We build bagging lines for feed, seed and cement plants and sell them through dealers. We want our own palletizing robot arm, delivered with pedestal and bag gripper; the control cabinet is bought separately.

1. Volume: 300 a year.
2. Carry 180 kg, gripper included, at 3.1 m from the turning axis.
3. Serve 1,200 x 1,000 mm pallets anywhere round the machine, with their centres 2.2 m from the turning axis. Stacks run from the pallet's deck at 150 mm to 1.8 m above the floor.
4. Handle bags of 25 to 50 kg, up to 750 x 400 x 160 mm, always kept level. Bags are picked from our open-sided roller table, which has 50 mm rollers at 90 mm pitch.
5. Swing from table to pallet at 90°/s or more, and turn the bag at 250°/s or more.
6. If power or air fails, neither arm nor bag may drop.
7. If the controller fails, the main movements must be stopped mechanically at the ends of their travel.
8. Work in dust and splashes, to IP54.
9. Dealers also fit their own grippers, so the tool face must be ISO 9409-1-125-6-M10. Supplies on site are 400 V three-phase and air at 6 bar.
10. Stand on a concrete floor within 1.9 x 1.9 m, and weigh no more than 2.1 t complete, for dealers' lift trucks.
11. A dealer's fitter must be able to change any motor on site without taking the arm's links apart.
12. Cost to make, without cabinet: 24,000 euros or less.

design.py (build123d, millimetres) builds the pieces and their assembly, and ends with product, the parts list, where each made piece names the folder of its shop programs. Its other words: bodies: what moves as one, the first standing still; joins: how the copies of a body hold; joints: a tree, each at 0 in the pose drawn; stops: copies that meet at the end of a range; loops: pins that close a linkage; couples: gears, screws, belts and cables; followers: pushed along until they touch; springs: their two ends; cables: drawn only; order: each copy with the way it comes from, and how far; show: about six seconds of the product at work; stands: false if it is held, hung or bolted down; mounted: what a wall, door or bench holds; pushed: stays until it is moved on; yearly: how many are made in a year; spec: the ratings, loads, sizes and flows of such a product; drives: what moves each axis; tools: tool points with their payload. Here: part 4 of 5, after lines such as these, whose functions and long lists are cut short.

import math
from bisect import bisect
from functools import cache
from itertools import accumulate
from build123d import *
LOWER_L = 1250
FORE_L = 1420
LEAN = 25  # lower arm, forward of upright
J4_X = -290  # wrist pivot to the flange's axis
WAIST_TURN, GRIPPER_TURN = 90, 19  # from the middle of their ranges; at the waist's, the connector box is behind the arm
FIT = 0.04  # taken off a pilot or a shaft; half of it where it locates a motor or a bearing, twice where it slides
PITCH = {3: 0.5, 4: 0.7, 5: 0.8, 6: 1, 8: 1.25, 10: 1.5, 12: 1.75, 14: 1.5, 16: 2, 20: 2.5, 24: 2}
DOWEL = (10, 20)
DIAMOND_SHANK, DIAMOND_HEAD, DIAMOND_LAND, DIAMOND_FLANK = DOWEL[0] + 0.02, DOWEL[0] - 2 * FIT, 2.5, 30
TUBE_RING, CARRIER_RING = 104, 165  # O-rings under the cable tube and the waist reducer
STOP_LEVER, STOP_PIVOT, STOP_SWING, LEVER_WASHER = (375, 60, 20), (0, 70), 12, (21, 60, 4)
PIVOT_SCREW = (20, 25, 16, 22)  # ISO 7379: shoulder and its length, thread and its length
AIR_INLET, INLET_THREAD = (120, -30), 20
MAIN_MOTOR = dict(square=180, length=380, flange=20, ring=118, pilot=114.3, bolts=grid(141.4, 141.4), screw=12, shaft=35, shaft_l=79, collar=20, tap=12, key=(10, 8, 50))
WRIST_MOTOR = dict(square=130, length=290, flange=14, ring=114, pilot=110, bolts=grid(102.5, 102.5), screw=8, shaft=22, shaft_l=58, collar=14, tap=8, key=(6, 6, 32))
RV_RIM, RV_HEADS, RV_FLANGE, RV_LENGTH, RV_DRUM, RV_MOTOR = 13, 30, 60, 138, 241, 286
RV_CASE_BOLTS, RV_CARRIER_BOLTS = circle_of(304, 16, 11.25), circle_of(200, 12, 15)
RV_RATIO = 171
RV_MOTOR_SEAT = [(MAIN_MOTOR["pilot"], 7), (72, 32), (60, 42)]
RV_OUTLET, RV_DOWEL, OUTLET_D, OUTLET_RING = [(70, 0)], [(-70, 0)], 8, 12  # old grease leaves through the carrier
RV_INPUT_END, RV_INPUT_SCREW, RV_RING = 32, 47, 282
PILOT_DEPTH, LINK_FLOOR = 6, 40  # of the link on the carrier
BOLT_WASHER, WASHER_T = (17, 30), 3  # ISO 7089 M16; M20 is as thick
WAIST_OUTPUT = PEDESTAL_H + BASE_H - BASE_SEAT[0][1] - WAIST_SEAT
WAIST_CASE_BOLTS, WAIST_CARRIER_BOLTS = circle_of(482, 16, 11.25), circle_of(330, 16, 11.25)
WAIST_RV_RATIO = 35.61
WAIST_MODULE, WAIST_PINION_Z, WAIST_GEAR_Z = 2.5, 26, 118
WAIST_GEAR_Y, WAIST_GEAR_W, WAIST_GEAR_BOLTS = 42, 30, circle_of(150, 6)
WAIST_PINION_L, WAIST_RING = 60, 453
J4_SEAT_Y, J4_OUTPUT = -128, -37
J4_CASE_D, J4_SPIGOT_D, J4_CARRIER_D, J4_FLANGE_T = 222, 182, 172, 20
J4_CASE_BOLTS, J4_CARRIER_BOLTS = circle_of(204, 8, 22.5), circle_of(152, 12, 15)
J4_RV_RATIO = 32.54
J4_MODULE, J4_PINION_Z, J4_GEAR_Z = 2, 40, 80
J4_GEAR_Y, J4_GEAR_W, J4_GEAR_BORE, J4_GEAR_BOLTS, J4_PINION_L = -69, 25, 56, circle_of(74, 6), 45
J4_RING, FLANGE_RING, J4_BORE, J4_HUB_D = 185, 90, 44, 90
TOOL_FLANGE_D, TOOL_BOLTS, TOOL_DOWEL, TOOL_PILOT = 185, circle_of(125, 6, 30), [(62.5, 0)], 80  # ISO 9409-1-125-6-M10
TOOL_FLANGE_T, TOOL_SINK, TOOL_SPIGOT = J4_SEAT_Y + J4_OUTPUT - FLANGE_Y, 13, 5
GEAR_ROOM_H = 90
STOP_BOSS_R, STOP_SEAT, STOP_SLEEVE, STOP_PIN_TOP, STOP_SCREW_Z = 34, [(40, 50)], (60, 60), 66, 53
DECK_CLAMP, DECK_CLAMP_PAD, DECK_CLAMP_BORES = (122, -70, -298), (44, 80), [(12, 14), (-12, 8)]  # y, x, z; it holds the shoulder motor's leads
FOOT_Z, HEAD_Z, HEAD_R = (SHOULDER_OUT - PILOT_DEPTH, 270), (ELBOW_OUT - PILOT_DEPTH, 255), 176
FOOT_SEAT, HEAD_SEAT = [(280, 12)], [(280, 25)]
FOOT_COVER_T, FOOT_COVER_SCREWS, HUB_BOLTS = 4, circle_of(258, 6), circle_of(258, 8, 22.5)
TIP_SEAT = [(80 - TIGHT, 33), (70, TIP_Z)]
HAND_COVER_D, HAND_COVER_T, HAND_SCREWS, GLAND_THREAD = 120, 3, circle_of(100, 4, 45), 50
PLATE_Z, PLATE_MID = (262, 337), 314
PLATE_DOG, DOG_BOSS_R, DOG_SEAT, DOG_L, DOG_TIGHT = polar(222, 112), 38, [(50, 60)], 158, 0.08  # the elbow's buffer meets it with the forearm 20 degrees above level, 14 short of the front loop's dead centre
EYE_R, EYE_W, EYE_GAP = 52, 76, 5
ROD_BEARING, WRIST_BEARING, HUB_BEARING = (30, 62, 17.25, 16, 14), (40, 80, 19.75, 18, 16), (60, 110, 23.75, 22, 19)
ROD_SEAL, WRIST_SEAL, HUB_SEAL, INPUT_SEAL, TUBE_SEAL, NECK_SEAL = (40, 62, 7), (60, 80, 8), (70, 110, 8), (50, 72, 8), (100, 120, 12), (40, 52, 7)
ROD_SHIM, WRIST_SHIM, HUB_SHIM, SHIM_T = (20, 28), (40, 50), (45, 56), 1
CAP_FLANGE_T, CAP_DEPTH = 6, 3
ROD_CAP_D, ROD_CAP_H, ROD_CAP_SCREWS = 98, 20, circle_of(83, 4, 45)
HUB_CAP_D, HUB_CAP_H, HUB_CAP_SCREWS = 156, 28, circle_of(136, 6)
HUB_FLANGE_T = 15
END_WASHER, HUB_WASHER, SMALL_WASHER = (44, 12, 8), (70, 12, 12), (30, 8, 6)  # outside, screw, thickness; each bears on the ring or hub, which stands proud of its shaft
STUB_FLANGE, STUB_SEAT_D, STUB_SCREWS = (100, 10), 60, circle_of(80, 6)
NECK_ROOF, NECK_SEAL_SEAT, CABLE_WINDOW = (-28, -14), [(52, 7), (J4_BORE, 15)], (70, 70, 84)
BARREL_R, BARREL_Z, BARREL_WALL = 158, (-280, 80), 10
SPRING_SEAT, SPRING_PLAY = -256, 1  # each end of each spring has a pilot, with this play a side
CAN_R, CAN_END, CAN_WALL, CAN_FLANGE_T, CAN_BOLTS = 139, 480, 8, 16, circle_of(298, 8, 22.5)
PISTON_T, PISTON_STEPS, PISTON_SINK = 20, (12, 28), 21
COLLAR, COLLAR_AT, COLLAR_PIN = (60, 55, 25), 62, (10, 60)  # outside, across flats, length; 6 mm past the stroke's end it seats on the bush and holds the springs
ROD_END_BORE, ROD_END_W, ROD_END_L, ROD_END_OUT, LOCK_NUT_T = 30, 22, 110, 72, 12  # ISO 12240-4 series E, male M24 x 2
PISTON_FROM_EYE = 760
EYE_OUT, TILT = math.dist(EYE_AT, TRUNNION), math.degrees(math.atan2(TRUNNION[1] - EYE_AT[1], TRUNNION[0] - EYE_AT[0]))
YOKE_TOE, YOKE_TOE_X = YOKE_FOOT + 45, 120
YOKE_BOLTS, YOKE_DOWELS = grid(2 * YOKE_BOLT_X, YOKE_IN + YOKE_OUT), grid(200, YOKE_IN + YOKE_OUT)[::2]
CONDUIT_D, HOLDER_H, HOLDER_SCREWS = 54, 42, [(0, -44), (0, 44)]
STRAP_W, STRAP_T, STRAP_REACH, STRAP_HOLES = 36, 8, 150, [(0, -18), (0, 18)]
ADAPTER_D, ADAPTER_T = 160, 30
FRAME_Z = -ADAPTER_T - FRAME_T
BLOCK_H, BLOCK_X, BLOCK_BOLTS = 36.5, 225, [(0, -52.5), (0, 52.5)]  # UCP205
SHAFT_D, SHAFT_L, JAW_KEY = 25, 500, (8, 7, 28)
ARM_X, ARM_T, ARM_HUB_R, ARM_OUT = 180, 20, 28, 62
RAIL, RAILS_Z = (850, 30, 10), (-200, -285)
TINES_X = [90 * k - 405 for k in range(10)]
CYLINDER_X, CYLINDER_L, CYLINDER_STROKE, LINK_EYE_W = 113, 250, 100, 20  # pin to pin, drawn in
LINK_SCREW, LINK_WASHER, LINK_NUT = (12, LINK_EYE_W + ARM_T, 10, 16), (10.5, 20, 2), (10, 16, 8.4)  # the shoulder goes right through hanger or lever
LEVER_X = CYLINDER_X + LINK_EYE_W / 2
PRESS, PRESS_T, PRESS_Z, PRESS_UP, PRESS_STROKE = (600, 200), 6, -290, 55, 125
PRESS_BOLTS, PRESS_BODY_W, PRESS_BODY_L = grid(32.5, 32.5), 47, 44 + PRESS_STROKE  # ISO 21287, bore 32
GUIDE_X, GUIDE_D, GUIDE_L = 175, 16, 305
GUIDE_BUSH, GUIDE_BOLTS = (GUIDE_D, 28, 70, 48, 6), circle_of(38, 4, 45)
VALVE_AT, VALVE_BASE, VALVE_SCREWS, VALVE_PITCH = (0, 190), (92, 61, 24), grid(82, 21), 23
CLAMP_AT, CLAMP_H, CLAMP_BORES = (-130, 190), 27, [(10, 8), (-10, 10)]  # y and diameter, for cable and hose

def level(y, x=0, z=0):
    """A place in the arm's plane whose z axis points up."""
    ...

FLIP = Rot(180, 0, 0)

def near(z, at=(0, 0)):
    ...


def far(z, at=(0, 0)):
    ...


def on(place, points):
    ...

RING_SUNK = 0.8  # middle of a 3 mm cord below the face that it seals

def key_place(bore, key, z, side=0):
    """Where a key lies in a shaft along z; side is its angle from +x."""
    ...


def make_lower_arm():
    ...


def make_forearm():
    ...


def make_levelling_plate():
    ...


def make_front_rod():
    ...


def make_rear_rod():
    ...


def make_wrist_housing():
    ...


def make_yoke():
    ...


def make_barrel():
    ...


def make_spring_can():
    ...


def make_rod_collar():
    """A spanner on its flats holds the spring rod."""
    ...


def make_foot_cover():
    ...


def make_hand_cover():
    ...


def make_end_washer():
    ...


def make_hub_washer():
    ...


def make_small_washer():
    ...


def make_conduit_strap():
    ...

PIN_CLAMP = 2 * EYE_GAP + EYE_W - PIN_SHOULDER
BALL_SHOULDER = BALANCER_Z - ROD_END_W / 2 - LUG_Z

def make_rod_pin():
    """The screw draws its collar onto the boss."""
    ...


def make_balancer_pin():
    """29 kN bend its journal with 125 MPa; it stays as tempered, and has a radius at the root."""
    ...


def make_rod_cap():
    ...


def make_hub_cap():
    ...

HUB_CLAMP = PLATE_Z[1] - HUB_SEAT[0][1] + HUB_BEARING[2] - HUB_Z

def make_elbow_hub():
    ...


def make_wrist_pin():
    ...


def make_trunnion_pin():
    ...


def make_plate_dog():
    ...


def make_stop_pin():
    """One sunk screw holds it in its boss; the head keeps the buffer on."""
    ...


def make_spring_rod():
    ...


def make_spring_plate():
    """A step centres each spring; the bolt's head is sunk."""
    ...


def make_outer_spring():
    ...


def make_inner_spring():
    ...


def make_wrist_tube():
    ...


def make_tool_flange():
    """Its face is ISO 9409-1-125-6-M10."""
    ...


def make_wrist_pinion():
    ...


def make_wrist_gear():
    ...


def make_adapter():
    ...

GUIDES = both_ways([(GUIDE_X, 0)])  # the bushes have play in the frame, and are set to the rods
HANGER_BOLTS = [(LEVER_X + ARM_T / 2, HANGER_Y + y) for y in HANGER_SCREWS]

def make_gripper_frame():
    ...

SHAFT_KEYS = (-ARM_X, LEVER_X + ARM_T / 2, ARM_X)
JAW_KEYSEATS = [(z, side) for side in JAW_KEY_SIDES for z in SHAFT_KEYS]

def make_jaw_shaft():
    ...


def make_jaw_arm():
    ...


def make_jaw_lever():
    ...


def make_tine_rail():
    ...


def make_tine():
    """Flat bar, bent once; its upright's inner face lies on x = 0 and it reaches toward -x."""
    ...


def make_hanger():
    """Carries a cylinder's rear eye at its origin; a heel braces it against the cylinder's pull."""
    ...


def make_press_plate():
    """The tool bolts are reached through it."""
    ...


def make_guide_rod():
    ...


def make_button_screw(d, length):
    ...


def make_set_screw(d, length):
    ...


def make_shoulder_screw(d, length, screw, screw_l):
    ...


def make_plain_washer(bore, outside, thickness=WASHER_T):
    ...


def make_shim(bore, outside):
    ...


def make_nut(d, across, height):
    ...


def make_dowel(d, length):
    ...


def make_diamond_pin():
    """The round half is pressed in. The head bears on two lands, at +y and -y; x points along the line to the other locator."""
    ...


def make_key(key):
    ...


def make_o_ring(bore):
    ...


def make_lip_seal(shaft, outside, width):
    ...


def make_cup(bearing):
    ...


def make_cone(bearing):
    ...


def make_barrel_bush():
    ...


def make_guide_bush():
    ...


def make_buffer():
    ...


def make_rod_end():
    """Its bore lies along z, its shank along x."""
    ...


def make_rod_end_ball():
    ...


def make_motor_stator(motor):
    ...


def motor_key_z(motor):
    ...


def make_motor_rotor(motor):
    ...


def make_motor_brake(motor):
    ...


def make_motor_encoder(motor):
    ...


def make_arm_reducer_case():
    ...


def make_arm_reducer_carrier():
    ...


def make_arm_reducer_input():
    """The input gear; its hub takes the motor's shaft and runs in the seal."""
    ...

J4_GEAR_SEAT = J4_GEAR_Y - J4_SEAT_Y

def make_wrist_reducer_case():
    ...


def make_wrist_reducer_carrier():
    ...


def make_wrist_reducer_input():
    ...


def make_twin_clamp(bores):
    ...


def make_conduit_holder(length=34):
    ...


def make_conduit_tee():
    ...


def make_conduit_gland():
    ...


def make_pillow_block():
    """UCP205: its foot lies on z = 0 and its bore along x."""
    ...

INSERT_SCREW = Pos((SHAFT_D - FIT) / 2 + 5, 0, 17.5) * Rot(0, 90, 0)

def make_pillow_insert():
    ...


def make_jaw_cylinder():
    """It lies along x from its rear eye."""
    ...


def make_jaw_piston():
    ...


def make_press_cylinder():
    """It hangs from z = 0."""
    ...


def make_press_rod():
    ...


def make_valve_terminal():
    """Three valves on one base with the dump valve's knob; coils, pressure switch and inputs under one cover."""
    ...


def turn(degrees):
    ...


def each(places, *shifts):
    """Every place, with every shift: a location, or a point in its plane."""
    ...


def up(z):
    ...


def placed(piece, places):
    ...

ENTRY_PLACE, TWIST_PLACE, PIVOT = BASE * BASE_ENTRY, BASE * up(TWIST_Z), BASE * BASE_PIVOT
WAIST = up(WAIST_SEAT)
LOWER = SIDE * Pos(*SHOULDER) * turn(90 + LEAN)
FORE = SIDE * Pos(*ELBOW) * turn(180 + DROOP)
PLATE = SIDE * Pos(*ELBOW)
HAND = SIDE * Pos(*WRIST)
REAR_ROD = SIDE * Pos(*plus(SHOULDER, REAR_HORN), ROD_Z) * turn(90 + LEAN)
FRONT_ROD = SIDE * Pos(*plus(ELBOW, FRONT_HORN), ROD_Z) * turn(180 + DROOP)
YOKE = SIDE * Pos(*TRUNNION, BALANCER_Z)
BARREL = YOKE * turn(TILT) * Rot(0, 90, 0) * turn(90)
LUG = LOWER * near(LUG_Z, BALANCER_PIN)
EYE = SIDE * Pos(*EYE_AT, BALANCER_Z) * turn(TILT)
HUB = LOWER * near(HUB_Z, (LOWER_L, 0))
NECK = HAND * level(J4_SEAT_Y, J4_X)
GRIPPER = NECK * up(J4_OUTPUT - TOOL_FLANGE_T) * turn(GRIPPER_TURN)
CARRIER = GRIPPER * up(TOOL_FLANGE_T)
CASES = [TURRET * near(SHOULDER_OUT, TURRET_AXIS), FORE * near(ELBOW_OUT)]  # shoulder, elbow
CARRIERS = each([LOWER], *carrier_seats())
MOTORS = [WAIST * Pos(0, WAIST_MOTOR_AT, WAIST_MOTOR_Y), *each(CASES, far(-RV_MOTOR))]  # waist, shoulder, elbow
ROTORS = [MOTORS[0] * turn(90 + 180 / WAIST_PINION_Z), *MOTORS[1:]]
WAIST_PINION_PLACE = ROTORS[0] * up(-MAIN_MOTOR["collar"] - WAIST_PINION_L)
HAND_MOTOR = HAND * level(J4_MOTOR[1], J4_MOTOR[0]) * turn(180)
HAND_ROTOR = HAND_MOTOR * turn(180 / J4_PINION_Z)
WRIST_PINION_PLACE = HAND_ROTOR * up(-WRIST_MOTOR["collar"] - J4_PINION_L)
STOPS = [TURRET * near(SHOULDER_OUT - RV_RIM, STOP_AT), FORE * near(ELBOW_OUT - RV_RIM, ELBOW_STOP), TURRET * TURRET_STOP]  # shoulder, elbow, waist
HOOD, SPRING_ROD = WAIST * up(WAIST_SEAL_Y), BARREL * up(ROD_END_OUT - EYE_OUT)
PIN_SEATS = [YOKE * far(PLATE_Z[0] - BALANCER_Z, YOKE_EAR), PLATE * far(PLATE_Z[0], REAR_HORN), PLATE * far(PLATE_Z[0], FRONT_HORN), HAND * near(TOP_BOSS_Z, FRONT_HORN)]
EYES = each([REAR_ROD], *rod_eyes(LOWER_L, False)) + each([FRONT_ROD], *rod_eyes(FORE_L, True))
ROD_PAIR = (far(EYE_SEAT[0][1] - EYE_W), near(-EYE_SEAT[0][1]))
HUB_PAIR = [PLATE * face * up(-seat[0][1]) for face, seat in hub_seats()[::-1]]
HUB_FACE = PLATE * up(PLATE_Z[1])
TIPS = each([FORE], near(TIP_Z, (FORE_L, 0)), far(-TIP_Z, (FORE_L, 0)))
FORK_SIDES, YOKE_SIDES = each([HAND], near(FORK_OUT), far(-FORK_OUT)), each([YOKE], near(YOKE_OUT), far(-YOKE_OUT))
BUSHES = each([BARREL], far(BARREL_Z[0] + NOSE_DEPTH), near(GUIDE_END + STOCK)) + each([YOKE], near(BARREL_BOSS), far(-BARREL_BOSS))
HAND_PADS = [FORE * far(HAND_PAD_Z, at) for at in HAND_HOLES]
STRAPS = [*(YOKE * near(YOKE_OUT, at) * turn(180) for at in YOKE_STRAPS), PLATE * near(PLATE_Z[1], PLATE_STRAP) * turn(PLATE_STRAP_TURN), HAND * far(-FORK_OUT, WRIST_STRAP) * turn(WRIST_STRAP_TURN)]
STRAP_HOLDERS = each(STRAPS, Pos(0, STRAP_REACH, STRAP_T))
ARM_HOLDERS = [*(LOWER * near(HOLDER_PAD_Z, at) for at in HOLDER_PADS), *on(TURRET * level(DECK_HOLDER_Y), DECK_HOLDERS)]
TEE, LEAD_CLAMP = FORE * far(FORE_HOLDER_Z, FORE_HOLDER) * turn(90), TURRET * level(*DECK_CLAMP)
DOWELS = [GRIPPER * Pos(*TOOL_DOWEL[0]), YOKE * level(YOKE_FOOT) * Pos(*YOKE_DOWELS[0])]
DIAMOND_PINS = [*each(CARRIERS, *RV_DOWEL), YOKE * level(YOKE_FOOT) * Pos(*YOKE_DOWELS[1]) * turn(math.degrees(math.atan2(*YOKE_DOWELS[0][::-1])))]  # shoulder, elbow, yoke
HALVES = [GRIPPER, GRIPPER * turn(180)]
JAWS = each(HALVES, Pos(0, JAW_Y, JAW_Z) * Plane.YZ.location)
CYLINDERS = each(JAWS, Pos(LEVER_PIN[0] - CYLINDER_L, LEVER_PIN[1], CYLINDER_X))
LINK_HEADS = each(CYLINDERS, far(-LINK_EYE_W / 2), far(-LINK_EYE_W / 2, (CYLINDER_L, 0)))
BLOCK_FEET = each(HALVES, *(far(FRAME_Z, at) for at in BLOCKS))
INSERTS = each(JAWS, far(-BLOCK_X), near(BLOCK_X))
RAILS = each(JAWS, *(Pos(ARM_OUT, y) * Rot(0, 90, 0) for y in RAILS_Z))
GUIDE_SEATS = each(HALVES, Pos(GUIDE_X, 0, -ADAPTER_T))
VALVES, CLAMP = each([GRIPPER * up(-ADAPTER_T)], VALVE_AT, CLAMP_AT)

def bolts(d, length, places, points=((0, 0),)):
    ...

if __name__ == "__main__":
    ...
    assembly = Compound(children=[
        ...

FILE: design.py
        *placed(make_motor_brake(MAIN_MOTOR), MOTORS),  # Main motor brake
        *placed(make_motor_encoder(MAIN_MOTOR), MOTORS),  # Main motor encoder
        *placed(make_key(MAIN_MOTOR["key"]), each(ROTORS, key_place(MAIN_MOTOR["shaft"], MAIN_MOTOR["key"], motor_key_z(MAIN_MOTOR)))),  # Main motor key
        *placed(make_o_ring(MAIN_MOTOR["ring"]), each(MOTORS, up(RING_SUNK))),  # Main motor O-ring
        *bolts(12, 40, each(MOTORS, up(MAIN_MOTOR["flange"])), MAIN_MOTOR["bolts"]),  # Main motor bolt

        *placed(make_arm_reducer_case(), CASES),  # Arm reducer case
        *placed(make_arm_reducer_carrier(), CARRIERS),  # Arm reducer carrier
        *placed(make_arm_reducer_input(), CASES),  # Arm reducer input
        *placed(make_o_ring(RV_RING), each(CASES, up(RING_SUNK - RV_FLANGE))),  # Arm reducer O-ring
        *placed(make_lip_seal(*INPUT_SEAL), each(MOTORS[1:], far(INPUT_SEAL[2] - RV_MOTOR_SEAT[1][1]))),  # Input seal
        *bolts(12, 180, each(CASES, up(-RV_INPUT_SCREW))),  # Input screw
        *bolts(12, 50, each(CASES, up(-RV_HEADS)), RV_CASE_BOLTS),  # Case bolt
        *placed(make_o_ring(OUTLET_RING), each(CARRIERS, Pos(*RV_OUTLET[0], -RING_SUNK))),  # Outlet O-ring
        *placed(make_plain_washer(*BOLT_WASHER), each(each(CARRIERS, up(LINK_FLOOR)), *RV_CARRIER_BOLTS) + on(YOKE * level(YOKE_TOE), YOKE_BOLTS)),  # Bolt washer
        *bolts(16, 70, each(CARRIERS, up(LINK_FLOOR + WASHER_T)), RV_CARRIER_BOLTS),  # Carrier bolt
        *placed(make_stop_pin(), STOPS),  # Stop pin
        *placed(make_buffer(), STOPS),  # Stop buffer
        *bolts(12, 120, each(STOPS, up(STOP_SCREW_Z))),  # Stop screw

        LOWER * make_lower_arm(),  # Lower arm-1
        LOWER * up(FOOT_Z[1] - FOOT_SEAT[0][1]) * make_foot_cover(),  # Foot cover-1
        *bolts(6, 16, [LOWER * up(FOOT_Z[1] - FOOT_SEAT[0][1] + FOOT_COVER_T)], FOOT_COVER_SCREWS),  # Foot cover screw
        HUB * make_elbow_hub(),  # Elbow hub-1
        *bolts(10, 30, [HUB * up(HUB_FLANGE_T)], HUB_BOLTS),  # Hub bolt
        HUB * up(HUB_CLAMP) * make_hub_washer(),  # Hub washer-1
        *bolts(12, 30, [HUB * up(HUB_CLAMP + HUB_WASHER[2])]),  # Hub screw
        *placed(make_cone(HUB_BEARING), HUB_PAIR),  # Hub cone
        *placed(make_cup(HUB_BEARING), HUB_PAIR),  # Hub cup
        PLATE * up(PLATE_Z[0]) * make_lip_seal(*HUB_SEAL),  # Hub seal-1
        PLATE * make_levelling_plate(),  # Levelling plate-1
        PLATE * far(PLATE_Z[0], PLATE_DOG) * make_plate_dog(),  # Plate dog-1
        HUB * up(HUB_CLAMP - SHIM_T) * make_shim(*HUB_SHIM),  # Hub shim-1
        HUB_FACE * make_hub_cap(),  # Hub cap-1
        *bolts(6, 16, [HUB_FACE * up(CAP_FLANGE_T)], HUB_CAP_SCREWS),  # Hub cap screw

        FORE * make_forearm(),  # Forearm-1
        *placed(make_hand_cover(), HAND_PADS),  # Hand cover
        *bolts(6, 12, each(HAND_PADS, up(HAND_COVER_T)), HAND_SCREWS),  # Hand cover screw
        *placed(make_conduit_gland(), each(HAND_PADS, up(HAND_COVER_T))),  # Conduit gland
        *placed(make_nut(GLAND_THREAD, 60, 7), each(HAND_PADS, FLIP)),  # Gland nut
        *placed(make_cup(WRIST_BEARING), each(TIPS, up(-TIP_SEAT[0][1]))),  # Wrist cup
        *placed(make_cone(WRIST_BEARING), each(TIPS, up(-TIP_SEAT[0][1]))),  # Wrist cone
        *placed(make_lip_seal(*WRIST_SEAL), each(TIPS, FLIP)),  # Wrist seal
        *placed(make_shim(*WRIST_SHIM), each(TIPS, up(WRIST_BEARING[2] - TIP_SEAT[0][1]))),  # Wrist shim
        *placed(make_wrist_pin(), FORK_SIDES),  # Wrist pin
        *bolts(8, 25, each(FORK_SIDES + YOKE_SIDES, up(STUB_FLANGE[1])), STUB_SCREWS),  # Stub screw

        REAR_ROD * make_rear_rod(),  # Rear rod-1
        FRONT_ROD * make_front_rod(),  # Front rod-1
        *placed(make_rod_pin(), PIN_SEATS),  # Rod pin
        *placed(make_lip_seal(*ROD_SEAL), each(EYES, up(-EYE_W))),  # Rod seal
        *placed(make_cup(ROD_BEARING), each(EYES, *ROD_PAIR)),  # Rod cup
        *placed(make_cone(ROD_BEARING), each(EYES, *ROD_PAIR)),  # Rod cone
        *placed(make_end_washer(), [*each(PIN_SEATS, up(PIN_CLAMP)), LUG * up(BALL_SHOULDER + ROD_END_W), WAIST_PINION_PLACE * FLIP]),  # End washer
        *bolts(12, 140, each(PIN_SEATS, up(PIN_CLAMP + END_WASHER[2]))),  # Rod pin screw
        *placed(make_shim(*ROD_SHIM), each(PIN_SEATS, up(PIN_CLAMP - SHIM_T))),  # Rod shim
        *placed(make_rod_cap(), EYES),  # Rod cap
        *bolts(5, 16, each(EYES, up(CAP_FLANGE_T)), ROD_CAP_SCREWS),  # Rod cap screw

        YOKE * make_yoke(),  # Yoke-1
        *bolts(16, 70, [YOKE * level(YOKE_TOE + WASHER_T)], YOKE_BOLTS),  # Yoke bolt
        *placed(make_trunnion_pin(), YOKE_SIDES),  # Trunnion pin
        BARREL * make_barrel(),  # Barrel-1
        *placed(make_barrel_bush(), BUSHES),  # Barrel bush
        BARREL * make_spring_can(),  # Spring can-1
        *bolts(8, 30, [BARREL * up(BARREL_Z[1] + CAN_FLANGE_T)], CAN_BOLTS),  # Can screw
        BARREL * up(SPRING_SEAT) * make_outer_spring(),  # Outer spring-1
        BARREL * up(SPRING_SEAT) * make_inner_spring(),  # Inner spring-1
        SPRING_ROD * make_spring_rod(),  # Spring rod-1
        SPRING_ROD * up(COLLAR_AT - COLLAR[2] / 2) * make_rod_collar(),  # Rod collar-1
        SPRING_ROD * Pos(-COLLAR_PIN[1] / 2, 0, COLLAR_AT) * Rot(0, 90, 0) * make_dowel(*COLLAR_PIN),  # Collar pin-1
        BARREL * up(PISTON_FROM_EYE - EYE_OUT) * make_spring_plate(),  # Spring plate-1
        *bolts(20, 60, [BARREL * up(PISTON_FROM_EYE - EYE_OUT + PISTON_T - PISTON_SINK)]),  # Spring plate bolt
        SPRING_ROD * FLIP * make_nut(24, 36, LOCK_NUT_T),  # Lock nut-1
        EYE * make_rod_end(),  # Rod end-1
        EYE * make_rod_end_ball(),  # Rod end ball-1
        LUG * make_balancer_pin(),  # Balancer pin-1
        *bolts(12, 120, [LUG * up(BALL_SHOULDER + ROD_END_W + END_WASHER[2])]),  # Balancer pin screw

        *placed(make_conduit_strap(), STRAPS),  # Conduit strap
        *bolts(8, 20, each(STRAPS, up(STRAP_T)), STRAP_HOLES),  # Strap bolt
        *placed(make_conduit_holder(), STRAP_HOLDERS + ARM_HOLDERS),  # Conduit holder
        TEE * make_conduit_tee(),  # Conduit tee-1
        LEAD_CLAMP * make_twin_clamp(DECK_CLAMP_BORES),  # Lead clamp-1
        *bolts(6, 16, each(STRAP_HOLDERS, up(10)), HOLDER_SCREWS),  # Short holder screw
        *bolts(6, 20, each([*ARM_HOLDERS, TEE], up(10)), HOLDER_SCREWS),  # Holder screw

        HAND * make_wrist_housing(),  # Wrist housing-1
        HAND_MOTOR * make_motor_stator(WRIST_MOTOR),  # Wrist motor stator-1
        HAND_ROTOR * make_motor_rotor(WRIST_MOTOR),  # Wrist motor rotor-1
        HAND_MOTOR * make_motor_brake(WRIST_MOTOR),  # Wrist motor brake-1
        HAND_MOTOR * make_motor_encoder(WRIST_MOTOR),  # Wrist motor encoder-1
        HAND_ROTOR * key_place(WRIST_MOTOR["shaft"], WRIST_MOTOR["key"], motor_key_z(WRIST_MOTOR)) * make_key(WRIST_MOTOR["key"]),  # Wrist motor key-1
        HAND_MOTOR * up(RING_SUNK) * make_o_ring(WRIST_MOTOR["ring"]),  # Wrist motor O-ring-1
        *bolts(8, 25, [HAND_MOTOR * up(WRIST_MOTOR["flange"])], WRIST_MOTOR["bolts"]),  # Wrist motor bolt
        WRIST_PINION_PLACE * make_wrist_pinion(),  # Wrist pinion-1
        NECK * up(J4_GEAR_SEAT) * make_wrist_gear(),  # Wrist gear-1
        *bolts(6, 35, [NECK * up(J4_GEAR_SEAT + J4_GEAR_W)], J4_GEAR_BOLTS),  # Wrist gear bolt
        WRIST_PINION_PLACE * FLIP * make_small_washer(),  # Small washer-1
        *bolts(8, 20, [WRIST_PINION_PLACE * far(-SMALL_WASHER[2])]),  # Wrist gear screw
        HAND * level(NECK_ROOF[0] + NECK_SEAL[2], J4_X) * FLIP * make_lip_seal(*NECK_SEAL),  # Neck seal-1
        NECK * make_wrist_reducer_case(),  # Wrist reducer case-1
        NECK * make_wrist_reducer_input(),  # Wrist reducer input-1
        NECK * turn(GRIPPER_TURN) * make_wrist_reducer_carrier(),  # Wrist reducer carrier-1
        NECK * up(-RING_SUNK) * make_o_ring(J4_RING),  # Wrist reducer O-ring-1
        *bolts(8, 35, [NECK * far(-J4_FLANGE_T)], J4_CASE_BOLTS),  # Wrist case bolt
        CARRIER * make_tool_flange(),  # Tool flange-1
        CARRIER * up(TOOL_SPIGOT) * make_wrist_tube(),  # Wrist tube-1
        CARRIER * up(RING_SUNK) * make_o_ring(FLANGE_RING),  # Flange O-ring-1
        *bolts(8, 40, [GRIPPER * far(TOOL_SINK)], J4_CARRIER_BOLTS),  # Flange bolt

        GRIPPER * make_adapter(),  # Adapter-1
        *placed(make_dowel(*DOWEL), each(DOWELS, up(-DOWEL[1] / 2))),  # Dowel
        *placed(make_diamond_pin(), each(DIAMOND_PINS, up(-DOWEL[1] / 2))),  # Diamond pin
        GRIPPER * up(FRAME_Z) * make_gripper_frame(),  # Gripper frame-1
        *bolts(10, 60, [GRIPPER * far(FRAME_Z)], TOOL_BOLTS),  # Tool bolt
        *placed(make_pillow_block(), BLOCK_FEET),  # Pillow block

        *placed(make_pillow_insert(), INSERTS),  # Pillow insert
        *placed(make_set_screw(6, 5), each(INSERTS, INSERT_SCREW)),  # Insert screw
        *bolts(12, 30, each(BLOCK_FEET, up(15)), BLOCK_BOLTS),  # Block bolt
        *placed(make_jaw_shaft(), JAWS),  # Jaw shaft
        *placed(make_key(JAW_KEY), each(JAWS, *(key_place(SHAFT_D, JAW_KEY, z, side) for z, side in JAW_KEYSEATS))),  # Jaw key
        *placed(make_jaw_arm(), each(JAWS, up(-ARM_X - ARM_T / 2), up(ARM_X - ARM_T / 2))),  # Jaw arm
        *placed(make_jaw_lever(), each(JAWS, up(LEVER_X))),  # Jaw lever
        *placed(make_set_screw(8, 16), each(JAWS, *(Pos((FIT - SHAFT_D) / 2 - 16, 0, z) * Rot(0, -90, 0) for z in SHAFT_KEYS))),  # Jaw set screw
        *placed(make_tine_rail(), RAILS),  # Tine rail
        *bolts(8, 25, each(RAILS, up(RAIL[2])), [(-ARM_X, 0), (ARM_X, 0)]),  # Rail bolt
        *placed(make_tine(), each(JAWS, *(Pos(ARM_OUT + RAIL[2], 0, x) for x in TINES_X))),  # Tine
        *placed(make_hanger(), each(CYLINDERS, up(LINK_EYE_W / 2))),  # Hanger
        *bolts(8, 30, each(HALVES, up(-ADAPTER_T)), HANGER_BOLTS),  # Hanger bolt
        *placed(make_jaw_cylinder(), CYLINDERS),  # Jaw cylinder
        *placed(make_jaw_piston(), CYLINDERS),  # Jaw piston
        *placed(make_shoulder_screw(*LINK_SCREW), LINK_HEADS),  # Shoulder screw
        *placed(make_plain_washer(*LINK_WASHER), each(LINK_HEADS, far(-LINK_SCREW[1]))),  # Link washer
        *placed(make_nut(*LINK_NUT), each(LINK_HEADS, far(-LINK_SCREW[1] - LINK_WASHER[2]))),  # Link nut
        GRIPPER * up(FRAME_Z) * make_press_cylinder(),  # Press cylinder-1
        GRIPPER * up(FRAME_Z) * make_press_rod(),  # Press rod-1
        *bolts(6, 25, [GRIPPER * up(-ADAPTER_T)], PRESS_BOLTS),  # Press cylinder bolt
        GRIPPER * up(PRESS_Z) * make_press_plate(),  # Press plate-1
        *placed(make_guide_rod(), each(HALVES, Pos(GUIDE_X, 0, PRESS_Z + PRESS_T))),  # Guide rod
        *placed(make_button_screw(8, 16), on(GRIPPER * far(PRESS_Z), [*GUIDES, (0, 0)])),  # Press screw
        *placed(make_guide_bush(), GUIDE_SEATS),  # Guide bush
        *bolts(4, 12, each(GUIDE_SEATS, up(GUIDE_BUSH[4])), GUIDE_BOLTS),  # Bush screw
        VALVES * make_valve_terminal(),  # Valve terminal-1
        *bolts(4, 30, [VALVES * up(VALVE_BASE[2])], VALVE_SCREWS),  # Valve screw
        CLAMP * make_twin_clamp(CLAMP_BORES),  # Twin clamp-1
        *bolts(6, 35, each([CLAMP, LEAD_CLAMP], up(CLAMP_H))),  # Clamp screw
    ])


# ---------------------------------------------------------------- product
def copies(name, count=1, group=0):
    """The names of count copies; group tells which set of that many."""
    return [f"{name}-{group * count + k + 1}" for k in range(count)]


def nth(number, *names):
    return [f"{name}-{number}" for name in names]


def first(*names):
    return nth(1, *names)


def xyz(v):
    return [round(c, 3) + 0.0 for c in v]


def spot(place, x=0, y=0, z=0):
    return (place * Pos(x, y, z)).position


def way(place, x=0, y=0, z=1):
    return (spot(place, x, y, z) - place.position).normalized()


def made(name, material, finish):
    return {name: {"folder": name.lower().replace(" ", "_"), "material": material, "finish": finish}}


def bought(name, sold_as, material=None, finish=None, grams=None, threads=None):
    given = {"material": material, "finish": finish, "grams": grams, "threads": threads}
    return {name: {"bought": sold_as, **{k: v for k, v in given.items() if v}}}


def thread(place, points, d, depth, male=False, pitch=None):
    return [{"male": male, "d": d, "pitch": pitch or PITCH[d], "from": xyz(spot(place, *p)), "to": xyz(spot(place, *p, -depth))} for p in points]


def motor_pieces(name, motor, sold_as, grams):
    tap = thread(far(-motor["shaft_l"]), MIDDLE, motor["tap"], 2.4 * motor["tap"])
    return {**bought(f"{name} stator", sold_as, "aluminium and electrical steel", BLACK, grams[0]), **bought(f"{name} rotor", sold_as, "steel and magnets", STEEL, grams[1], tap),
            **bought(f"{name} brake", sold_as, "steel", BLACK, grams[2]), **bought(f"{name} encoder", sold_as, "aluminium", BLACK, grams[3])}


def reducer_pieces(name, sold_as, grams, carrier_threads, input_threads=None):
    return {**bought(f"{name} case", sold_as, "alloy steel", "blackened steel", grams[0]), **bought(f"{name} carrier", sold_as, "alloy steel", "blackened steel", grams[1], carrier_threads),
            **bought(f"{name} input", sold_as, "alloy steel", STEEL, grams[2], input_threads)}


def bearing_pieces(name, number, bearing, grams):
    sold_as = f"tapered roller bearing ISO 355 {number}, bore {bearing[0]}, outside {bearing[1]}, {bearing[2]} wide"
    return {**bought(f"{name} cup", sold_as, RACE, "ground steel", grams[0]), **bought(f"{name} cone", sold_as, RACE, "ground steel", grams[1])}


def seal(name, sizes, grams):
    return bought(name, "rotary shaft seal {} x {} x {}, type A, nbr".format(*sizes), "rubber", "black rubber", grams)


def key(name, sizes):
    return bought(name, "parallel key DIN6885 A {} x {} x {}, steel C45".format(*sizes), C45, STEEL, round(math.prod(sizes) * 0.0073, 1))


def shim(name, sizes):
    return bought(name, f"shim ring {sizes[0]} x {sizes[1]} x {SHIM_T}, steel, DIN 988", "spring steel", STEEL, round((sizes[1] ** 2 - sizes[0] ** 2) * SHIM_T * 0.006, 1))


def o_ring(name, bore):
    return bought(name, f"ORING {bore}x3")


MIDDLE = [(0, 0)]
IRON, CAST_AL, AL, S235, C45, CRMO, GEAR_STEEL, RACE = "ductile iron", "aluminium A356", "aluminium 6061-T6", "mild steel S235", "steel C45", "alloy steel 42CrMo4", "case-hardening steel 16MnCr5", "bearing steel 100Cr6"
YELLOW, GREY, WHITE, BLACK, RED, STEEL = "#f9a602 paint", "#3a4048 paint", "#dfe2ec paint", "#17181a paint", "#c8283c paint", "bright steel"
# Cap screws are of class 10.9, and all but the earth stud go in with threadlocker. On aluminium each M16 has a washer of 300 HV, under which its 110 kN make 240 MPa
CAP_SCREWS = {
    "M3x16": ["Board screw"], "M4x8": ["Socket screw"], "M4x12": ["Bush screw"], "M4x30": ["Valve screw"], "M5x10": ["Power socket screw"], "M5x16": ["Rod cap screw", "Hood screw"], "M5x25": ["Entry screw"],
    "M6x12": ["Hand cover screw"], "M6x16": ["Panel screw", "Foot cover screw", "Hub cap screw", "Short holder screw"],
    "M6x20": ["Tube screw", "Holder screw"], "M6x25": ["Press cylinder bolt"], "M6x35": ["Clamp screw", "Wrist gear bolt"], "M6x45": ["Lid screw"], "M8x20": ["Strap bolt", "Bracket bolt", "Wrist gear screw"], "M8x25": ["Earth stud", "Stub screw", "Wrist motor bolt", "Rail bolt"],
    "M8x30": ["Can screw", "Hanger bolt"], "M8x35": ["Wrist case bolt"], "M8x40": ["Flange bolt"], "M8x45": ["Waist gear screw"], "M10x30": ["Hub bolt"], "M10x60": ["Tool bolt"],
    "M12x30": ["Pinion screw", "Hub screw", "Block bolt"], "M12x40": ["Main motor bolt"], "M12x50": ["Case bolt"], "M12x65": ["Waist case bolt"], "M12x120": ["Balancer pin screw", "Stop screw"], "M12x140": ["Rod pin screw"],
    "M12x180": ["Input screw"], "M16x55": ["Waist carrier bolt"], "M16x70": ["Carrier bolt", "Yoke bolt"], "M20x55": ["Foot bolt"], "M20x60": ["Spring plate bolt"],
}
PAINTED_SCREWS = ["Rod cap screw", "Hand cover screw", "Foot cover screw", "Hub cap screw", "Stub screw", "Can screw", "Hub bolt", "Yoke bolt"]
HANS = ["industrial connector size 32 B, IP65 bulkhead housing and hood with locking lever, modular 690 V: 12 poles of 70 A, 8 of 16 A and earth",
        "industrial connector size 16 B, IP65 bulkhead housing and hood with locking lever, 250 V, 40 poles of 10 A", "industrial connector size 10 B, IP65 bulkhead housing and hood with locking lever, 500 V, 18 poles of 16 A"]
JAW_CYLINDER, PRESS_CYLINDER = "compact air cylinder 80 x 100 with self-adjusting air cushions of 7.5 J, rear eye, rod eye, flow controls and two reed switches, 3016 N at 6 bar", "compact air cylinder 32 x 125, inside thread M8, with flow controls and two reed switches, 483 N at 6 bar"
PILLOW_BLOCK, ROD_END, GEAR_BEARING = "housed ball bearing unit P205 for a 25 mm shaft, with set screw", "spherical rod end ISO 12240-4 series E, bore 30, male M24 x 2, sealed, lined with PTFE fabric, 110 kN", "ball bearing 61824 C3, 120 x 150 x 16"

PIECES = {}
for material, finish, names in [
    (S235, WHITE, ["Leg", "Floor rail", "Top rail", "Knee brace", "Gusset", "Table"]), (S235, "#6f746f paint", ["Floor plate"]),
    (IRON, GREY, ["Base"]), (S235, GREY, ["Connector panel", "Cable bracket"]), (CRMO, GREY, ["Stop lever"]), ("rubber EPDM", "black rubber", ["Panel gasket", "Lid gasket"]),
    (AL, GREY, ["Battery lid"]), ("aluminium 5052-H32", "anodised aluminium", ["Nameplate"]), ("FR4", "green", ["Battery board"]),
    (IRON, YELLOW, ["Turret"]), (CAST_AL, YELLOW, ["Lower arm", "Forearm", "Levelling plate", "Rear rod", "Front rod", "Wrist housing", "Yoke", "Barrel", "Spring can"]),
    (S235, YELLOW, ["Foot cover", "Hand cover"]), (AL, YELLOW, ["Rod cap", "Hub cap", "Cable hood"]), (CRMO, YELLOW, ["Wrist pin", "Trunnion pin", "Stop pin", "Plate dog", "Balancer pin"]), (C45, YELLOW, ["Elbow hub", "Rod collar"]),
    (GEAR_STEEL, "ground steel", ["Waist gear", "Waist pinion", "Wrist gear", "Wrist pinion"]), (CRMO, "ground steel", ["Rod pin"]), (C45, "chrome", ["Spring rod", "Guide rod"]),
    (C45, "blackened steel", ["Cable tube", "Wrist tube", "Spring plate", "Tool flange", "Jaw shaft", "Jaw lever"]), (CRMO, "zinc steel", ["End washer", "Hub washer", "Small washer"]),
    ("spring steel", "blackened steel", ["Outer spring", "Inner spring"]), (S235, BLACK, ["Conduit strap"]),
    (AL, "anodised aluminium", ["Adapter", "Gripper frame", "Hanger", "Press plate"]), (AL, RED, ["Jaw arm"]), ("stainless steel 304", "stainless steel", ["Tine rail", "Tine"]),
]:
    for name in names:
        PIECES |= made(name, material, finish)
for size, names in CAP_SCREWS.items():
    for name in names:
        PIECES |= bought(name, f"ISO4762 {size}", finish=YELLOW if name in PAINTED_SCREWS else None)
for entry in [
    motor_pieces("Main motor", MAIN_MOTOR, "AC servo motor 400 V 7 kW, 33.4 Nm, 100 Nm peak, to 3000 rpm, flange 180, with shaft seal, 24 V brake of 72 Nm, thermal protector and absolute encoder", (18500, 8500, 4500, 900)),
    motor_pieces("Wrist motor", WRIST_MOTOR, "AC servo motor 400 V 2 kW, 9.55 Nm, 28.6 Nm peak, to 3200 rpm, flange 130, with shaft seal, 24 V brake of 12 Nm, thermal protector and absolute encoder", (6200, 2600, 1700, 500)),
    reducer_pieces("Waist reducer", f"hollow cycloidal reducer {WAIST_RV_RATIO}:1, 4900 Nm, with main bearings and output seal", (36000, 84000, 4500), thread(far(WAIST_OUTPUT), WAIST_CARRIER_BOLTS, 16, 30), thread(near(WAIST_GEAR_Y), WAIST_GEAR_BOLTS, 8, 18)),
    reducer_pieces("Arm reducer", f"cycloidal reducer {RV_RATIO}:1, 4900 Nm, with main bearings for a tilting moment of 11 kNm (22 momentary) and output seal", (15000, 42000, 1600), thread(near(0), RV_CARRIER_BOLTS, 16, 30)),
    reducer_pieces("Wrist reducer", f"hollow cycloidal reducer {J4_RV_RATIO}:1, 490 Nm, with main bearings and output seal", (6000, 7500, 1000), thread(far(J4_OUTPUT), J4_CARRIER_BOLTS, 8, 16.5), thread(near(J4_GEAR_SEAT), J4_GEAR_BOLTS, 6, 14)),
    bearing_pieces("Rod", 30206, ROD_BEARING, (76, 154)), bearing_pieces("Wrist", 30208, WRIST_BEARING, (139, 281)), bearing_pieces("Hub", 30212, HUB_BEARING, (290, 590)),
    bought("Gear bearing inner", GEAR_BEARING, RACE, "ground steel", 300), bought("Gear bearing outer", GEAR_BEARING, RACE, "ground steel", 270),
    seal("Rod seal", ROD_SEAL, 26), seal("Wrist seal", WRIST_SEAL, 36), seal("Hub seal", HUB_SEAL, 90), seal("Input seal", INPUT_SEAL, 34), seal("Tube seal", TUBE_SEAL, 80), seal("Neck seal", NECK_SEAL, 13),
    o_ring("Waist O-ring", WAIST_RING), o_ring("Arm reducer O-ring", RV_RING), o_ring("Wrist reducer O-ring", J4_RING), o_ring("Main motor O-ring", MAIN_MOTOR["ring"]), o_ring("Wrist motor O-ring", WRIST_MOTOR["ring"]),
    o_ring("Tube O-ring", TUBE_RING), o_ring("Carrier O-ring", CARRIER_RING), o_ring("Outlet O-ring", OUTLET_RING), o_ring("Flange O-ring", FLANGE_RING),
    shim("Rod shim", ROD_SHIM), shim("Wrist shim", WRIST_SHIM), shim("Hub shim", HUB_SHIM),
    key("Main motor key", MAIN_MOTOR["key"]), key("Wrist motor key", WRIST_MOTOR["key"]), key("Jaw key", JAW_KEY),
    bought("Grease plug", "screw plug DIN908 M14x1.5, steel, hexagon socket 6", S235, "zinc steel", 18, thread(near(0), MIDDLE, 14, 12, True)),
    bought("Plug ring", "flat sealing ring DIN 7603 14 x 18 x 1.5, copper, for M14", "copper", "copper", 1.3),
    bought("Taper plug", "taper screw plug DIN906 M14x1.5, steel, hexagon socket 7", S235, "zinc steel", 9.4, thread(near(0), MIDDLE, 14, 10, True)),
    bought("Floor anchor", "wedge anchor M20 with its washer and nut, weighed above the floor", S235, "zinc steel", 210), bought("Bolt washer", "ISO7089 M16"), bought("Lever washer", "large plain washer 21 x 60 x 4, ISO 7093", S235, "zinc steel", 78),
    bought("Lever screw", "shoulder screw 20 x 25, M16, ISO 7379, 12.9", CRMO, "blackened steel", 165, thread(near(-PIVOT_SCREW[1]), MIDDLE, *PIVOT_SCREW[2:], True)),
    bought("Stop buffer", "polyurethane buffer sleeve 40 x 60 x 60, 90 Shore A", "TPU", "#e8a21c plastic", 112),
    bought("Barrel bush", "flanged plain bush 40 x 44 x 30, flange 52, self-lubricating bronze", "phosphor bronze", "bronze", 80), bought("Guide bush", "long linear plain bearing 16 x 28 x 70, round flange 48, lined", "aluminium", "anodised aluminium", 95),
    bought("Rod end", ROD_END, C45, YELLOW, 680, thread(Pos(ROD_END_L, 0, 0) * Rot(0, 90, 0), MIDDLE, 24, 65, True)), bought("Rod end ball", ROD_END, RACE, "ground steel", 80),
    bought("Lock nut", "thin hexagon lock nut M24 x 2, class 04", C45, YELLOW, 62, thread(near(LOCK_NUT_T), MIDDLE, 24, LOCK_NUT_T)),
    *(bought(f"{name} {half}", sold_as, "aluminium A380", "#8d939c paint", g) for name, sold_as, grams in zip(("Power", "Harness", "User"), HANS, ((640, 860), (260, 330), (200, 240))) for half, g in zip(("socket", "plug"), grams)),
    bought("Entry plate", "split cable entry plate 147 x 58 with grommets and strain relief for ten cables, IP54", "PA6", "black plastic", 130),
    bought("Hood grommet", "split multi-cable grommet for an 80 mm hole, ten cables", "rubber", "black rubber", 105), bought("Lead clamp", "twin cable clamp for 14 and 8 mm, one M6 screw", "PP", "black plastic", 26),
    bought("Air inlet", "push-in bulkhead union for 10 mm tube, M20 x 1.5", "brass C360", "nickel", 80, thread(near(0), MIDDLE, INLET_THREAD, 18, True, 1.5)),
    bought("Inlet nut", "bulkhead nut M20 x 1.5, 24 across flats", "brass C360", "nickel", 8, thread(near(5), MIDDLE, INLET_THREAD, 5, False, 1.5)),
    bought("Earth lug", "tubular cable lug M8, 10 mm2", "copper", "tin", 6), bought("Earth nut", "ISO4032 M8"), bought("Earth washer", "toothed lock washer DIN 6798 A M8", "spring steel", "zinc steel", 0.7),
    bought("Tube grommet", "edge grommet for an 86 mm bore", "rubber", "black rubber", 42), bought("Twin clamp", "twin cable clamp for 8 and 10 mm, one M6 screw", "PP", "black plastic", 22),
    bought("Board spacer", "aluminium round spacer M3 x 6, plain, outside 6", "aluminium", "plain aluminium", 0.33),
    bought("Conduit holder", "conduit holder for 54 mm corrugated conduit", "PA6", "black plastic", 95),
    bought("Conduit tee", "conduit tee on a foot for 54 mm corrugated conduit, with a two-cable gland in its branch", "PA6", "black plastic", 200),
    bought("Conduit gland", "conduit gland for 54 mm conduit, M50 x 1.5", "PA6", "black plastic", 60, thread(near(0), MIDDLE, GLAND_THREAD, 14, True, 1.5)),
    bought("Gland nut", "gland lock nut M50 x 1.5", "PA6", "black plastic", 10, thread(near(7), MIDDLE, GLAND_THREAD, 7, False, 1.5)),
    bought("Dowel", "ISO2338 10x20"), bought("Collar pin", "ISO2338 10x60"), bought("Jaw set screw", "ISO4026 M8x16"), bought("Insert screw", "ISO4026 M6x5"), bought("Press screw", "ISO7380 M8x16"),
    bought("Diamond pin", f"diamond locating pin, hardened and ground steel, shank 10 p6 x 10, head {DIAMOND_HEAD:g} x 10 with lands of {DIAMOND_LAND:g}", RACE, "ground steel", 10),
    bought("Shoulder screw", "ISO 7379 fitted screw, shoulder 12 by 40 long, M10", CRMO, "blackened steel", 60, thread(near(-LINK_SCREW[1]), MIDDLE, *LINK_SCREW[2:], True)), bought("Link washer", "ISO7089 M10"), bought("Link nut", "ISO4032 M10"),
    bought("Pillow block", PILLOW_BLOCK, "cast iron", "#9aa0a8 paint", 715), bought("Pillow insert", PILLOW_BLOCK, RACE, STEEL, 86, thread(INSERT_SCREW, MIDDLE, 6, 5)),
    bought("Jaw cylinder", JAW_CYLINDER, "aluminium", "anodised aluminium", 2400), bought("Jaw piston", JAW_CYLINDER, C45, "chrome", 800),
    bought("Press cylinder", PRESS_CYLINDER, "aluminium", "anodised aluminium", 535, thread(near(0), PRESS_BOLTS, 6, 12)),
    bought("Press rod", PRESS_CYLINDER, "stainless steel 304", "stainless steel", 140, thread(far(PRESS_Z + PRESS_T - FRAME_Z), MIDDLE, 8, 14)),
    bought("Valve terminal", "pneumatic valve terminal, three double-solenoid valves 5/2, 24 V DC 3 W a coil, with non-return inlet, hand dump valve, pressure switch, six inputs, silencers, push-in ports and one plug", "aluminium", "#2f78b8 plastic", 1050),
]:
    PIECES |= entry


def motor_body(name, number):
    return nth(number, f"{name} stator", f"{name} brake", f"{name} encoder", f"{name} O-ring") + copies(f"{name} bolt", 4, number - 1)


def plugs(k):
    """Of the grease room of axis k + 1."""
    return copies("Plug ring", 2, k) + copies("Grease plug", 2, k)


def stop(k):
    return nth(k + 1, "Stop pin", "Stop buffer", "Stop screw")


def arm_drive(k):
    """What a shoulder (0) or elbow (1) drive adds to its housing."""
    return [*nth(k + 1, "Arm reducer case", "Arm reducer O-ring", "Input seal"), *stop(k), *copies("Case bolt", 16, k), *plugs(k + 1), *motor_body("Main motor", k + 2)]


def pivot_pin(k):
    return nth(k + 1, "Rod pin", "Rod shim", "End washer", "Rod pin screw") + copies("Rod cone", 2, k)


def pivot_eye(k):
    return nth(k + 1, "Rod seal", "Rod cap") + copies("Rod cup", 2, k) + copies("Rod cap screw", 4, k)


def link_pin(k):
    return nth(k + 1, "Shoulder screw", "Link washer", "Link nut")


def holder_screws(k):
    return copies("Short holder screw", 2, k) if k < len(STRAPS) else copies("Holder screw", 2, k - len(STRAPS))


def holder(k):
    return nth(k + 1, "Conduit holder") + holder_screws(k) + (nth(k + 1, "Conduit strap") + copies("Strap bolt", 2, k) if k < len(STRAPS) else [])


SIDES, YOKE_PINS = ("far", "near"), ["Dowel-2", "Diamond pin-3"]
BODIES = {
    "frame": first("Base"),
    "waist stop": first("Stop lever"),
    "turret": [*first("Turret", "Waist reducer case", "Waist O-ring", "Gear bearing outer", "Tube seal", "Yoke"), *copies("Waist case bolt", 16), *plugs(0), *motor_body("Main motor", 1), *arm_drive(0),
               *copies("Yoke bolt", 4), *copies("Trunnion pin", 2), *copies("Stub screw", 12, 1), *pivot_pin(0), *holder(0), *holder(1), *holder(6), *holder(7), *stop(2),
               *first("Cable hood", "Hood grommet", "Lead clamp"), *copies("Hood screw", 4), "Clamp screw-2", *copies("Bolt washer", 4, 6), *YOKE_PINS],
    "waist gear": first("Waist gear", "Waist reducer input", "Gear bearing inner") + copies("Waist gear screw", 6),
    "waist rotor": first("Main motor rotor", "Main motor key", "Waist pinion", "Pinion screw") + nth(6, "End washer"),
    "shoulder rotor": nth(2, "Main motor rotor", "Main motor key") + first("Arm reducer input", "Input screw"),
    "lower arm": [*first("Lower arm", "Foot cover", "Elbow hub", "Hub washer", "Hub screw", "Hub shim", "Balancer pin", "Balancer pin screw", "Rod end ball"), *nth(5, "End washer"), *copies("Arm reducer carrier", 2),
                  *copies("Carrier bolt", 24), *copies("Foot cover screw", 6), *copies("Hub bolt", 8), *copies("Hub cone", 2), *holder(4), *holder(5),
                  *copies("Bolt washer", 24), *copies("Outlet O-ring", 2), *copies("Diamond pin", 2), "Taper plug-2", "Taper plug-3"],
    "forearm": [*first("Forearm"), *arm_drive(1), *(c for name in ("Hand cover", "Conduit gland", "Gland nut", "Wrist cup", "Wrist seal") for c in copies(name, 2)), *copies("Hand cover screw", 8), "Conduit tee-1", *holder_screws(8)],
    "elbow rotor": nth(3, "Main motor rotor", "Main motor key") + nth(2, "Arm reducer input", "Input screw"),
    "levelling plate": [*first("Levelling plate", "Plate dog", "Hub seal", "Hub cap"), *copies("Hub cup", 2), *copies("Hub cap screw", 6), *pivot_pin(1), *pivot_pin(2), *holder(2)],
    "rear rod": first("Rear rod") + pivot_eye(0) + pivot_eye(1),
    "front rod": first("Front rod") + pivot_eye(2) + pivot_eye(3),
    "balancer": first("Barrel", "Spring can", "Outer spring", "Inner spring") + copies("Barrel bush", 4) + copies("Can screw", 8) + nth(5, "Taper plug"),
    "spring rod": first("Spring rod", "Spring plate", "Spring plate bolt", "Rod end", "Lock nut", "Rod collar", "Collar pin"),
    "wrist": [*first("Wrist housing", "Wrist reducer case", "Wrist reducer O-ring", "Neck seal"), *motor_body("Wrist motor", 1), *copies("Wrist case bolt", 8), *copies("Wrist pin", 2), *copies("Wrist cone", 2), *copies("Wrist shim", 2),
              *copies("Stub screw", 12), *pivot_pin(3), *plugs(3), *holder(3)],
    "wrist rotor": first("Wrist motor rotor", "Wrist motor key", "Wrist pinion", "Small washer", "Wrist gear screw"),
    "wrist gear": first("Wrist gear", "Wrist reducer input") + copies("Wrist gear bolt", 6),
    "gripper": [*first("Wrist reducer carrier", "Tool flange", "Wrist tube", "Flange O-ring", "Adapter", "Dowel", "Gripper frame", "Press cylinder", "Valve terminal", "Twin clamp", "Clamp screw"), *copies("Flange bolt", 12), *copies("Tool bolt", 6), *copies("Block bolt", 8), *link_pin(0), *link_pin(2),
                *(c for name in ("Pillow block", "Hanger bolt", "Press cylinder bolt", "Valve screw") for c in copies(name, 4)), *copies("Hanger", 2), *copies("Guide bush", 2), *copies("Bush screw", 8), "Taper plug-4"],
    "press": first("Press rod", "Press plate") + copies("Guide rod", 2) + copies("Press screw", 3),
}
for k, side in enumerate(SIDES):
    BODIES[f"{side} jaw"] = [*nth(k + 1, "Jaw shaft", "Jaw lever"), *link_pin(2 * k + 1), *copies("Jaw key", 6, k), *copies("Jaw set screw", 3, k), *copies("Rail bolt", 4, k), *copies("Tine", 10, k),
                             *(c for name in ("Jaw arm", "Tine rail", "Pillow insert", "Insert screw") for c in copies(name, 2, k))]
    BODIES[f"{side} cylinder"], BODIES[f"{side} piston"] = nth(k + 1, "Jaw cylinder"), nth(k + 1, "Jaw piston")

JOINS = [["Nameplate-1", "Base-1", "glue"], ["Tube seal-1", "Turret-1", "press"], ["Hub seal-1", "Levelling plate-1", "press"], ["Dowel-1", "Adapter-1", "press"],
         ["Gear bearing inner-1", "Waist gear-1", "press"], ["Tube grommet-1", "Cable tube-1", "press"], ["Tube grommet-2", "Cable tube-1", "press"], ["Hood grommet-1", "Cable hood-1", "press"], ["Collar pin-1", "Spring rod-1", "press"],
         ["Neck seal-1", "Wrist housing-1", "press"], ["Wrist tube-1", "Tool flange-1", "press"], ["Plate dog-1", "Levelling plate-1", "press"]]
for k in range(4):
    leg, behind = f"Leg-{k + 1}", f"Leg-{(k - 1) % 4 + 1}"
    JOINS += [[leg, other, "weld"] for other in (*nth(k + 1, "Floor plate", "Floor rail", "Top rail"), *nth(2 * k + 1, "Knee brace", "Gusset"), "Table-1")]
    JOINS += [[behind, other, "weld"] for other in (*nth(k + 1, "Floor rail", "Top rail"), *nth(2 * k + 2, "Knee brace", "Gusset"))]
    JOINS += [[f"Top rail-{k + 1}", other, "weld"] for other in (*copies("Knee brace", 2, k), "Table-1")]
    JOINS += [[f"Gusset-{2 * k + 1}", f"Floor plate-{k + 1}", "weld"], [f"Gusset-{2 * k + 2}", f"Floor plate-{(k - 1) % 4 + 1}", "weld"]]
    JOINS += [[part, "Rear rod-1" if k < 2 else "Front rod-1", "press"] for part in (f"Rod seal-{k + 1}", *copies("Rod cup", 2, k))] + [[f"Barrel bush-{k + 1}", "Barrel-1", "press"]]
for k, housing in enumerate(first("Turret", "Forearm")):
    JOINS += [[f"Input seal-{k + 1}", housing, "press"], [f"Hub cup-{k + 1}", "Levelling plate-1", "press"]] + [[part, "Forearm-1", "press"] for part in nth(k + 1, "Wrist cup", "Wrist seal")]
    JOINS += [[f"Diamond pin-{k + 1}", f"Arm reducer carrier-{k + 1}", "press"], [YOKE_PINS[k], "Turret-1", "press"]]
    JOINS += [[tine, rail, "weld"] for tine in copies("Tine", 10, k) for rail in copies("Tine rail", 2, k)]


def hinge(name, carrier, moves, place, travel=None, **more):
    return {"name": name, "type": "hinge", "on": carrier, "moves": moves, "at": xyz(place.position), "axis": xyz(way(place)), **({"range": travel} if travel else {}), **more}


def slide(name, carrier, place, direction, travel):
    return {"name": name, "type": "slide", "on": carrier, "moves": name, "at": xyz(place.position), "axis": xyz(direction), "range": travel}


def loop(a, b, place):
    return {"between": [a, b], "at": xyz(place.position), "axis": xyz(way(place))}


# Shoulder and elbow limit each other: the controller keeps the arms 23 to 157 degrees apart, and the forearm between 17 above and 117 below level.
#   The front loop then stays 17 degrees from dead centre, where its rod has a lever of 129 and carries 5.7 kN.
#   "after" gives one setting of the other joint at which the whole range is free
JOINTS = [
    hinge("waist", "frame", "turret", WAIST, [-180 - WAIST_TURN, 180 - WAIST_TURN]),
    hinge("shoulder", "turret", "lower arm", CARRIERS[0], [-40 - LEAN, 90 - LEAN], after={"elbow": 18}),
    hinge("elbow", "lower arm", "forearm", CARRIERS[1], [-72, 62], after={"shoulder": 25}),
    hinge("flange", "wrist", "gripper", NECK, [-360 - GRIPPER_TURN, 360 - GRIPPER_TURN]),
    hinge("wrist", "forearm", "wrist", HAND),
    hinge("levelling plate", "lower arm", "levelling plate", PLATE * up(PLATE_MID)),
    hinge("rear rod", "turret", "rear rod", REAR_ROD),
    hinge("front rod", "levelling plate", "front rod", FRONT_ROD),
    hinge("balancer", "turret", "balancer", YOKE),
    slide("spring rod", "balancer", BARREL, way(BARREL, z=-1), [-54, 221]),
    hinge("waist gear", "turret", "waist gear", WAIST * up(GEAR_ROOM_H)),
    hinge("waist stop", "frame", "waist stop", PIVOT * up(PIVOT_SCREW[1] / 2), [0, 2 * STOP_SWING], holds_by="load"),
    hinge("waist rotor", "turret", "waist rotor", MOTORS[0]),
    hinge("shoulder rotor", "turret", "shoulder rotor", CASES[0] * up(-RV_MOTOR)),
    hinge("elbow rotor", "forearm", "elbow rotor", CASES[1] * up(-RV_MOTOR)),
    hinge("wrist gear", "wrist", "wrist gear", NECK * up(J4_GEAR_SEAT)),
    hinge("wrist rotor", "wrist", "wrist rotor", HAND_MOTOR),
    slide("press", "gripper", GRIPPER * up(FRAME_Z), (0, 0, -1), [-PRESS_UP, PRESS_STROKE - PRESS_UP]),
]
LOOPS = [loop("rear rod", "levelling plate", REAR_ROD * Pos(LOWER_L, 0)), loop("front rod", "wrist", FRONT_ROD * Pos(FORE_L, 0)), loop("spring rod", "lower arm", EYE)]
# With 180 kg at full reach the shoulder bears up to 9,600 N m, of which the balancer (11 to 29 kN) leaves its drive 4,500 at most; the elbow bears 4,100. The ratings are those of motor and reducer alone.
# The balancer tilts the shoulder's bearing with up to 10.1 kN m, so the controller eases the waist's acceleration as the lower arm leans past 50 degrees.
# The gripper is for sacks of 25 to 50 kg: the waist's full speed at full reach pries a jaw with 185 N m, and its cylinder holds 245.
DRIVES = [
    {"joint": "waist", "by": first("Main motor stator", "Main motor rotor"), "rated": 4400, "peak": 12250, "speed": 100, "brake": True},
    {"joint": "shoulder", "by": nth(2, "Main motor stator", "Main motor rotor"), "rated": 4800, "peak": 12250, "speed": 104, "brake": True},
    {"joint": "elbow", "by": nth(3, "Main motor stator", "Main motor rotor"), "rated": 4800, "peak": 12250, "speed": 104, "brake": True},
    {"joint": "flange", "by": first("Wrist motor stator", "Wrist motor rotor"), "rated": 490, "peak": 1200, "speed": 290, "brake": True},
    {"joint": "press", "by": first("Press cylinder", "Press rod"), "rated": 400, "peak": 483, "speed": 300},
]
for k, side in enumerate(SIDES):
    JOINTS += [hinge(f"{side} jaw", "gripper", f"{side} jaw", JAWS[k]), hinge(f"{side} cylinder", "gripper", f"{side} cylinder", CYLINDERS[k]),
               slide(f"{side} piston", f"{side} cylinder", CYLINDERS[k], way(CYLINDERS[k], 1, 0, 0), [0, CYLINDER_STROKE])]
    LOOPS.append(loop(f"{side} piston", f"{side} jaw", CYLINDERS[k] * Pos(CYLINDER_L, 0)))
    DRIVES.append({"joint": f"{side} piston", "by": nth(k + 1, "Jaw cylinder", "Jaw piston"), "rated": 2600, "peak": 3016, "speed": 300})

COUPLES = [
    {"follows": "waist gear", "drive": "waist", "ratio": -WAIST_RV_RATIO, "between": first("Waist reducer input", "Waist reducer carrier"), "unit": True},
    {"follows": "waist rotor", "drive": "waist gear", "ratio": -WAIST_GEAR_Z / WAIST_PINION_Z, "between": first("Waist pinion", "Waist gear")},
    {"follows": "shoulder rotor", "drive": "shoulder", "ratio": RV_RATIO, "between": first("Arm reducer input", "Arm reducer carrier"), "unit": True},
    {"follows": "elbow rotor", "drive": "elbow", "ratio": -RV_RATIO, "between": nth(2, "Arm reducer input", "Arm reducer carrier"), "unit": True},
    {"follows": "wrist gear", "drive": "flange", "ratio": J4_RV_RATIO, "between": first("Wrist reducer input", "Wrist reducer carrier"), "unit": True},
    {"follows": "wrist rotor", "drive": "wrist gear", "ratio": -J4_GEAR_Z / J4_PINION_Z, "between": first("Wrist pinion", "Wrist gear")},
]


# ---------------------------------------------------------------- order of assembly
UP, DOWN, NEAR, FAR = (0, 0, 1), (0, 0, -1), (0, -1, 0), (0, 1, 0)


def put(names, source=None, travel=None):
    names = [names] if isinstance(names, str) else names
    return {"put": names, **({"from": xyz(source), "travel": travel} if source else {})}


def led(names, *moves):
    """Moves from its place outward."""
    return {"put": names, "path": [xyz(Vector(move)) for move in moves]}


def one_by_one(names, source, travel):
    return [put(name, source, travel) for name in names]


def group(name, *steps):
    return {"group": name, "steps": list(steps)}


def motor_steps(name, number, rotor, *more):
    """A motor with its key and O-ring, and what sits on its shaft."""
    return group(f"{name} {number}", put(nth(number, *(f"{name} {part}" for part in ("stator", "rotor", "brake", "encoder")))), put(f"{name} key-{number}", way(rotor, 1, 0, 0), 150), put(f"{name} O-ring-{number}", -way(rotor), 120), *more)


def plug_steps(k, source):
    # Grease goes in through one plug while the other lets the air out; new grease drives the old through the reducer to the taper plug
    return [put(copies("Plug ring", 2, k), source, 70), put(copies("Grease plug", 2, k), source, 80)]


def arm_drive_steps(k):
    """The motor comes with the reducer's input gear on its shaft, so it is changed from its own side."""
    return [put(f"Input seal-{k + 1}", FAR, 80), put(f"@arm reducer {k + 1}", NEAR, 400), put(copies("Case bolt", 16, k), NEAR, 120), *plug_steps(k + 1, FAR),
            put(f"@Main motor {k + 2}", FAR, 320), put(copies("Main motor bolt", 4, k + 1), FAR, 420), put(f"@stop {k + 1}", NEAR, 100), put(f"Stop screw-{k + 1}", NEAR, 140)]


def eye_steps(k):
    """The seal keeps the inner cone in its cup until the pin takes it."""
    out = way(EYES[k])
    return [put(nth(2 * k + 1, "Rod cup", "Rod cone"), -out, 50), put(f"Rod seal-{k + 1}", -out, 30), put(f"Rod cup-{2 * k + 2}", out, 50)]


def cap_steps(k):
    out = way(EYES[k])
    return [put(f"Rod cone-{2 * k + 2}", out, 50), put(f"Rod shim-{k + 1}", out, 30), put(f"End washer-{k + 1}", out, 30), put(f"Rod pin screw-{k + 1}", out, 160), put(f"Rod cap-{k + 1}", out, 40), put(copies("Rod cap screw", 4, k), out, 40)]


def holder_steps(k, source=NEAR):
    strap = [put(f"Conduit strap-{k + 1}", source, 30), put(copies("Strap bolt", 2, k), source, 40)] if k < len(STRAPS) else []
    return [*strap, put(f"Conduit holder-{k + 1}", source, 60), put(holder_screws(k), source, 90)]


def stub_steps(name, start):
    return [step for k, source in enumerate((NEAR, FAR)) for step in (put(f"{name}{k + 1}", source, 120), put(copies("Stub screw", 6, start + k), source, 50))]
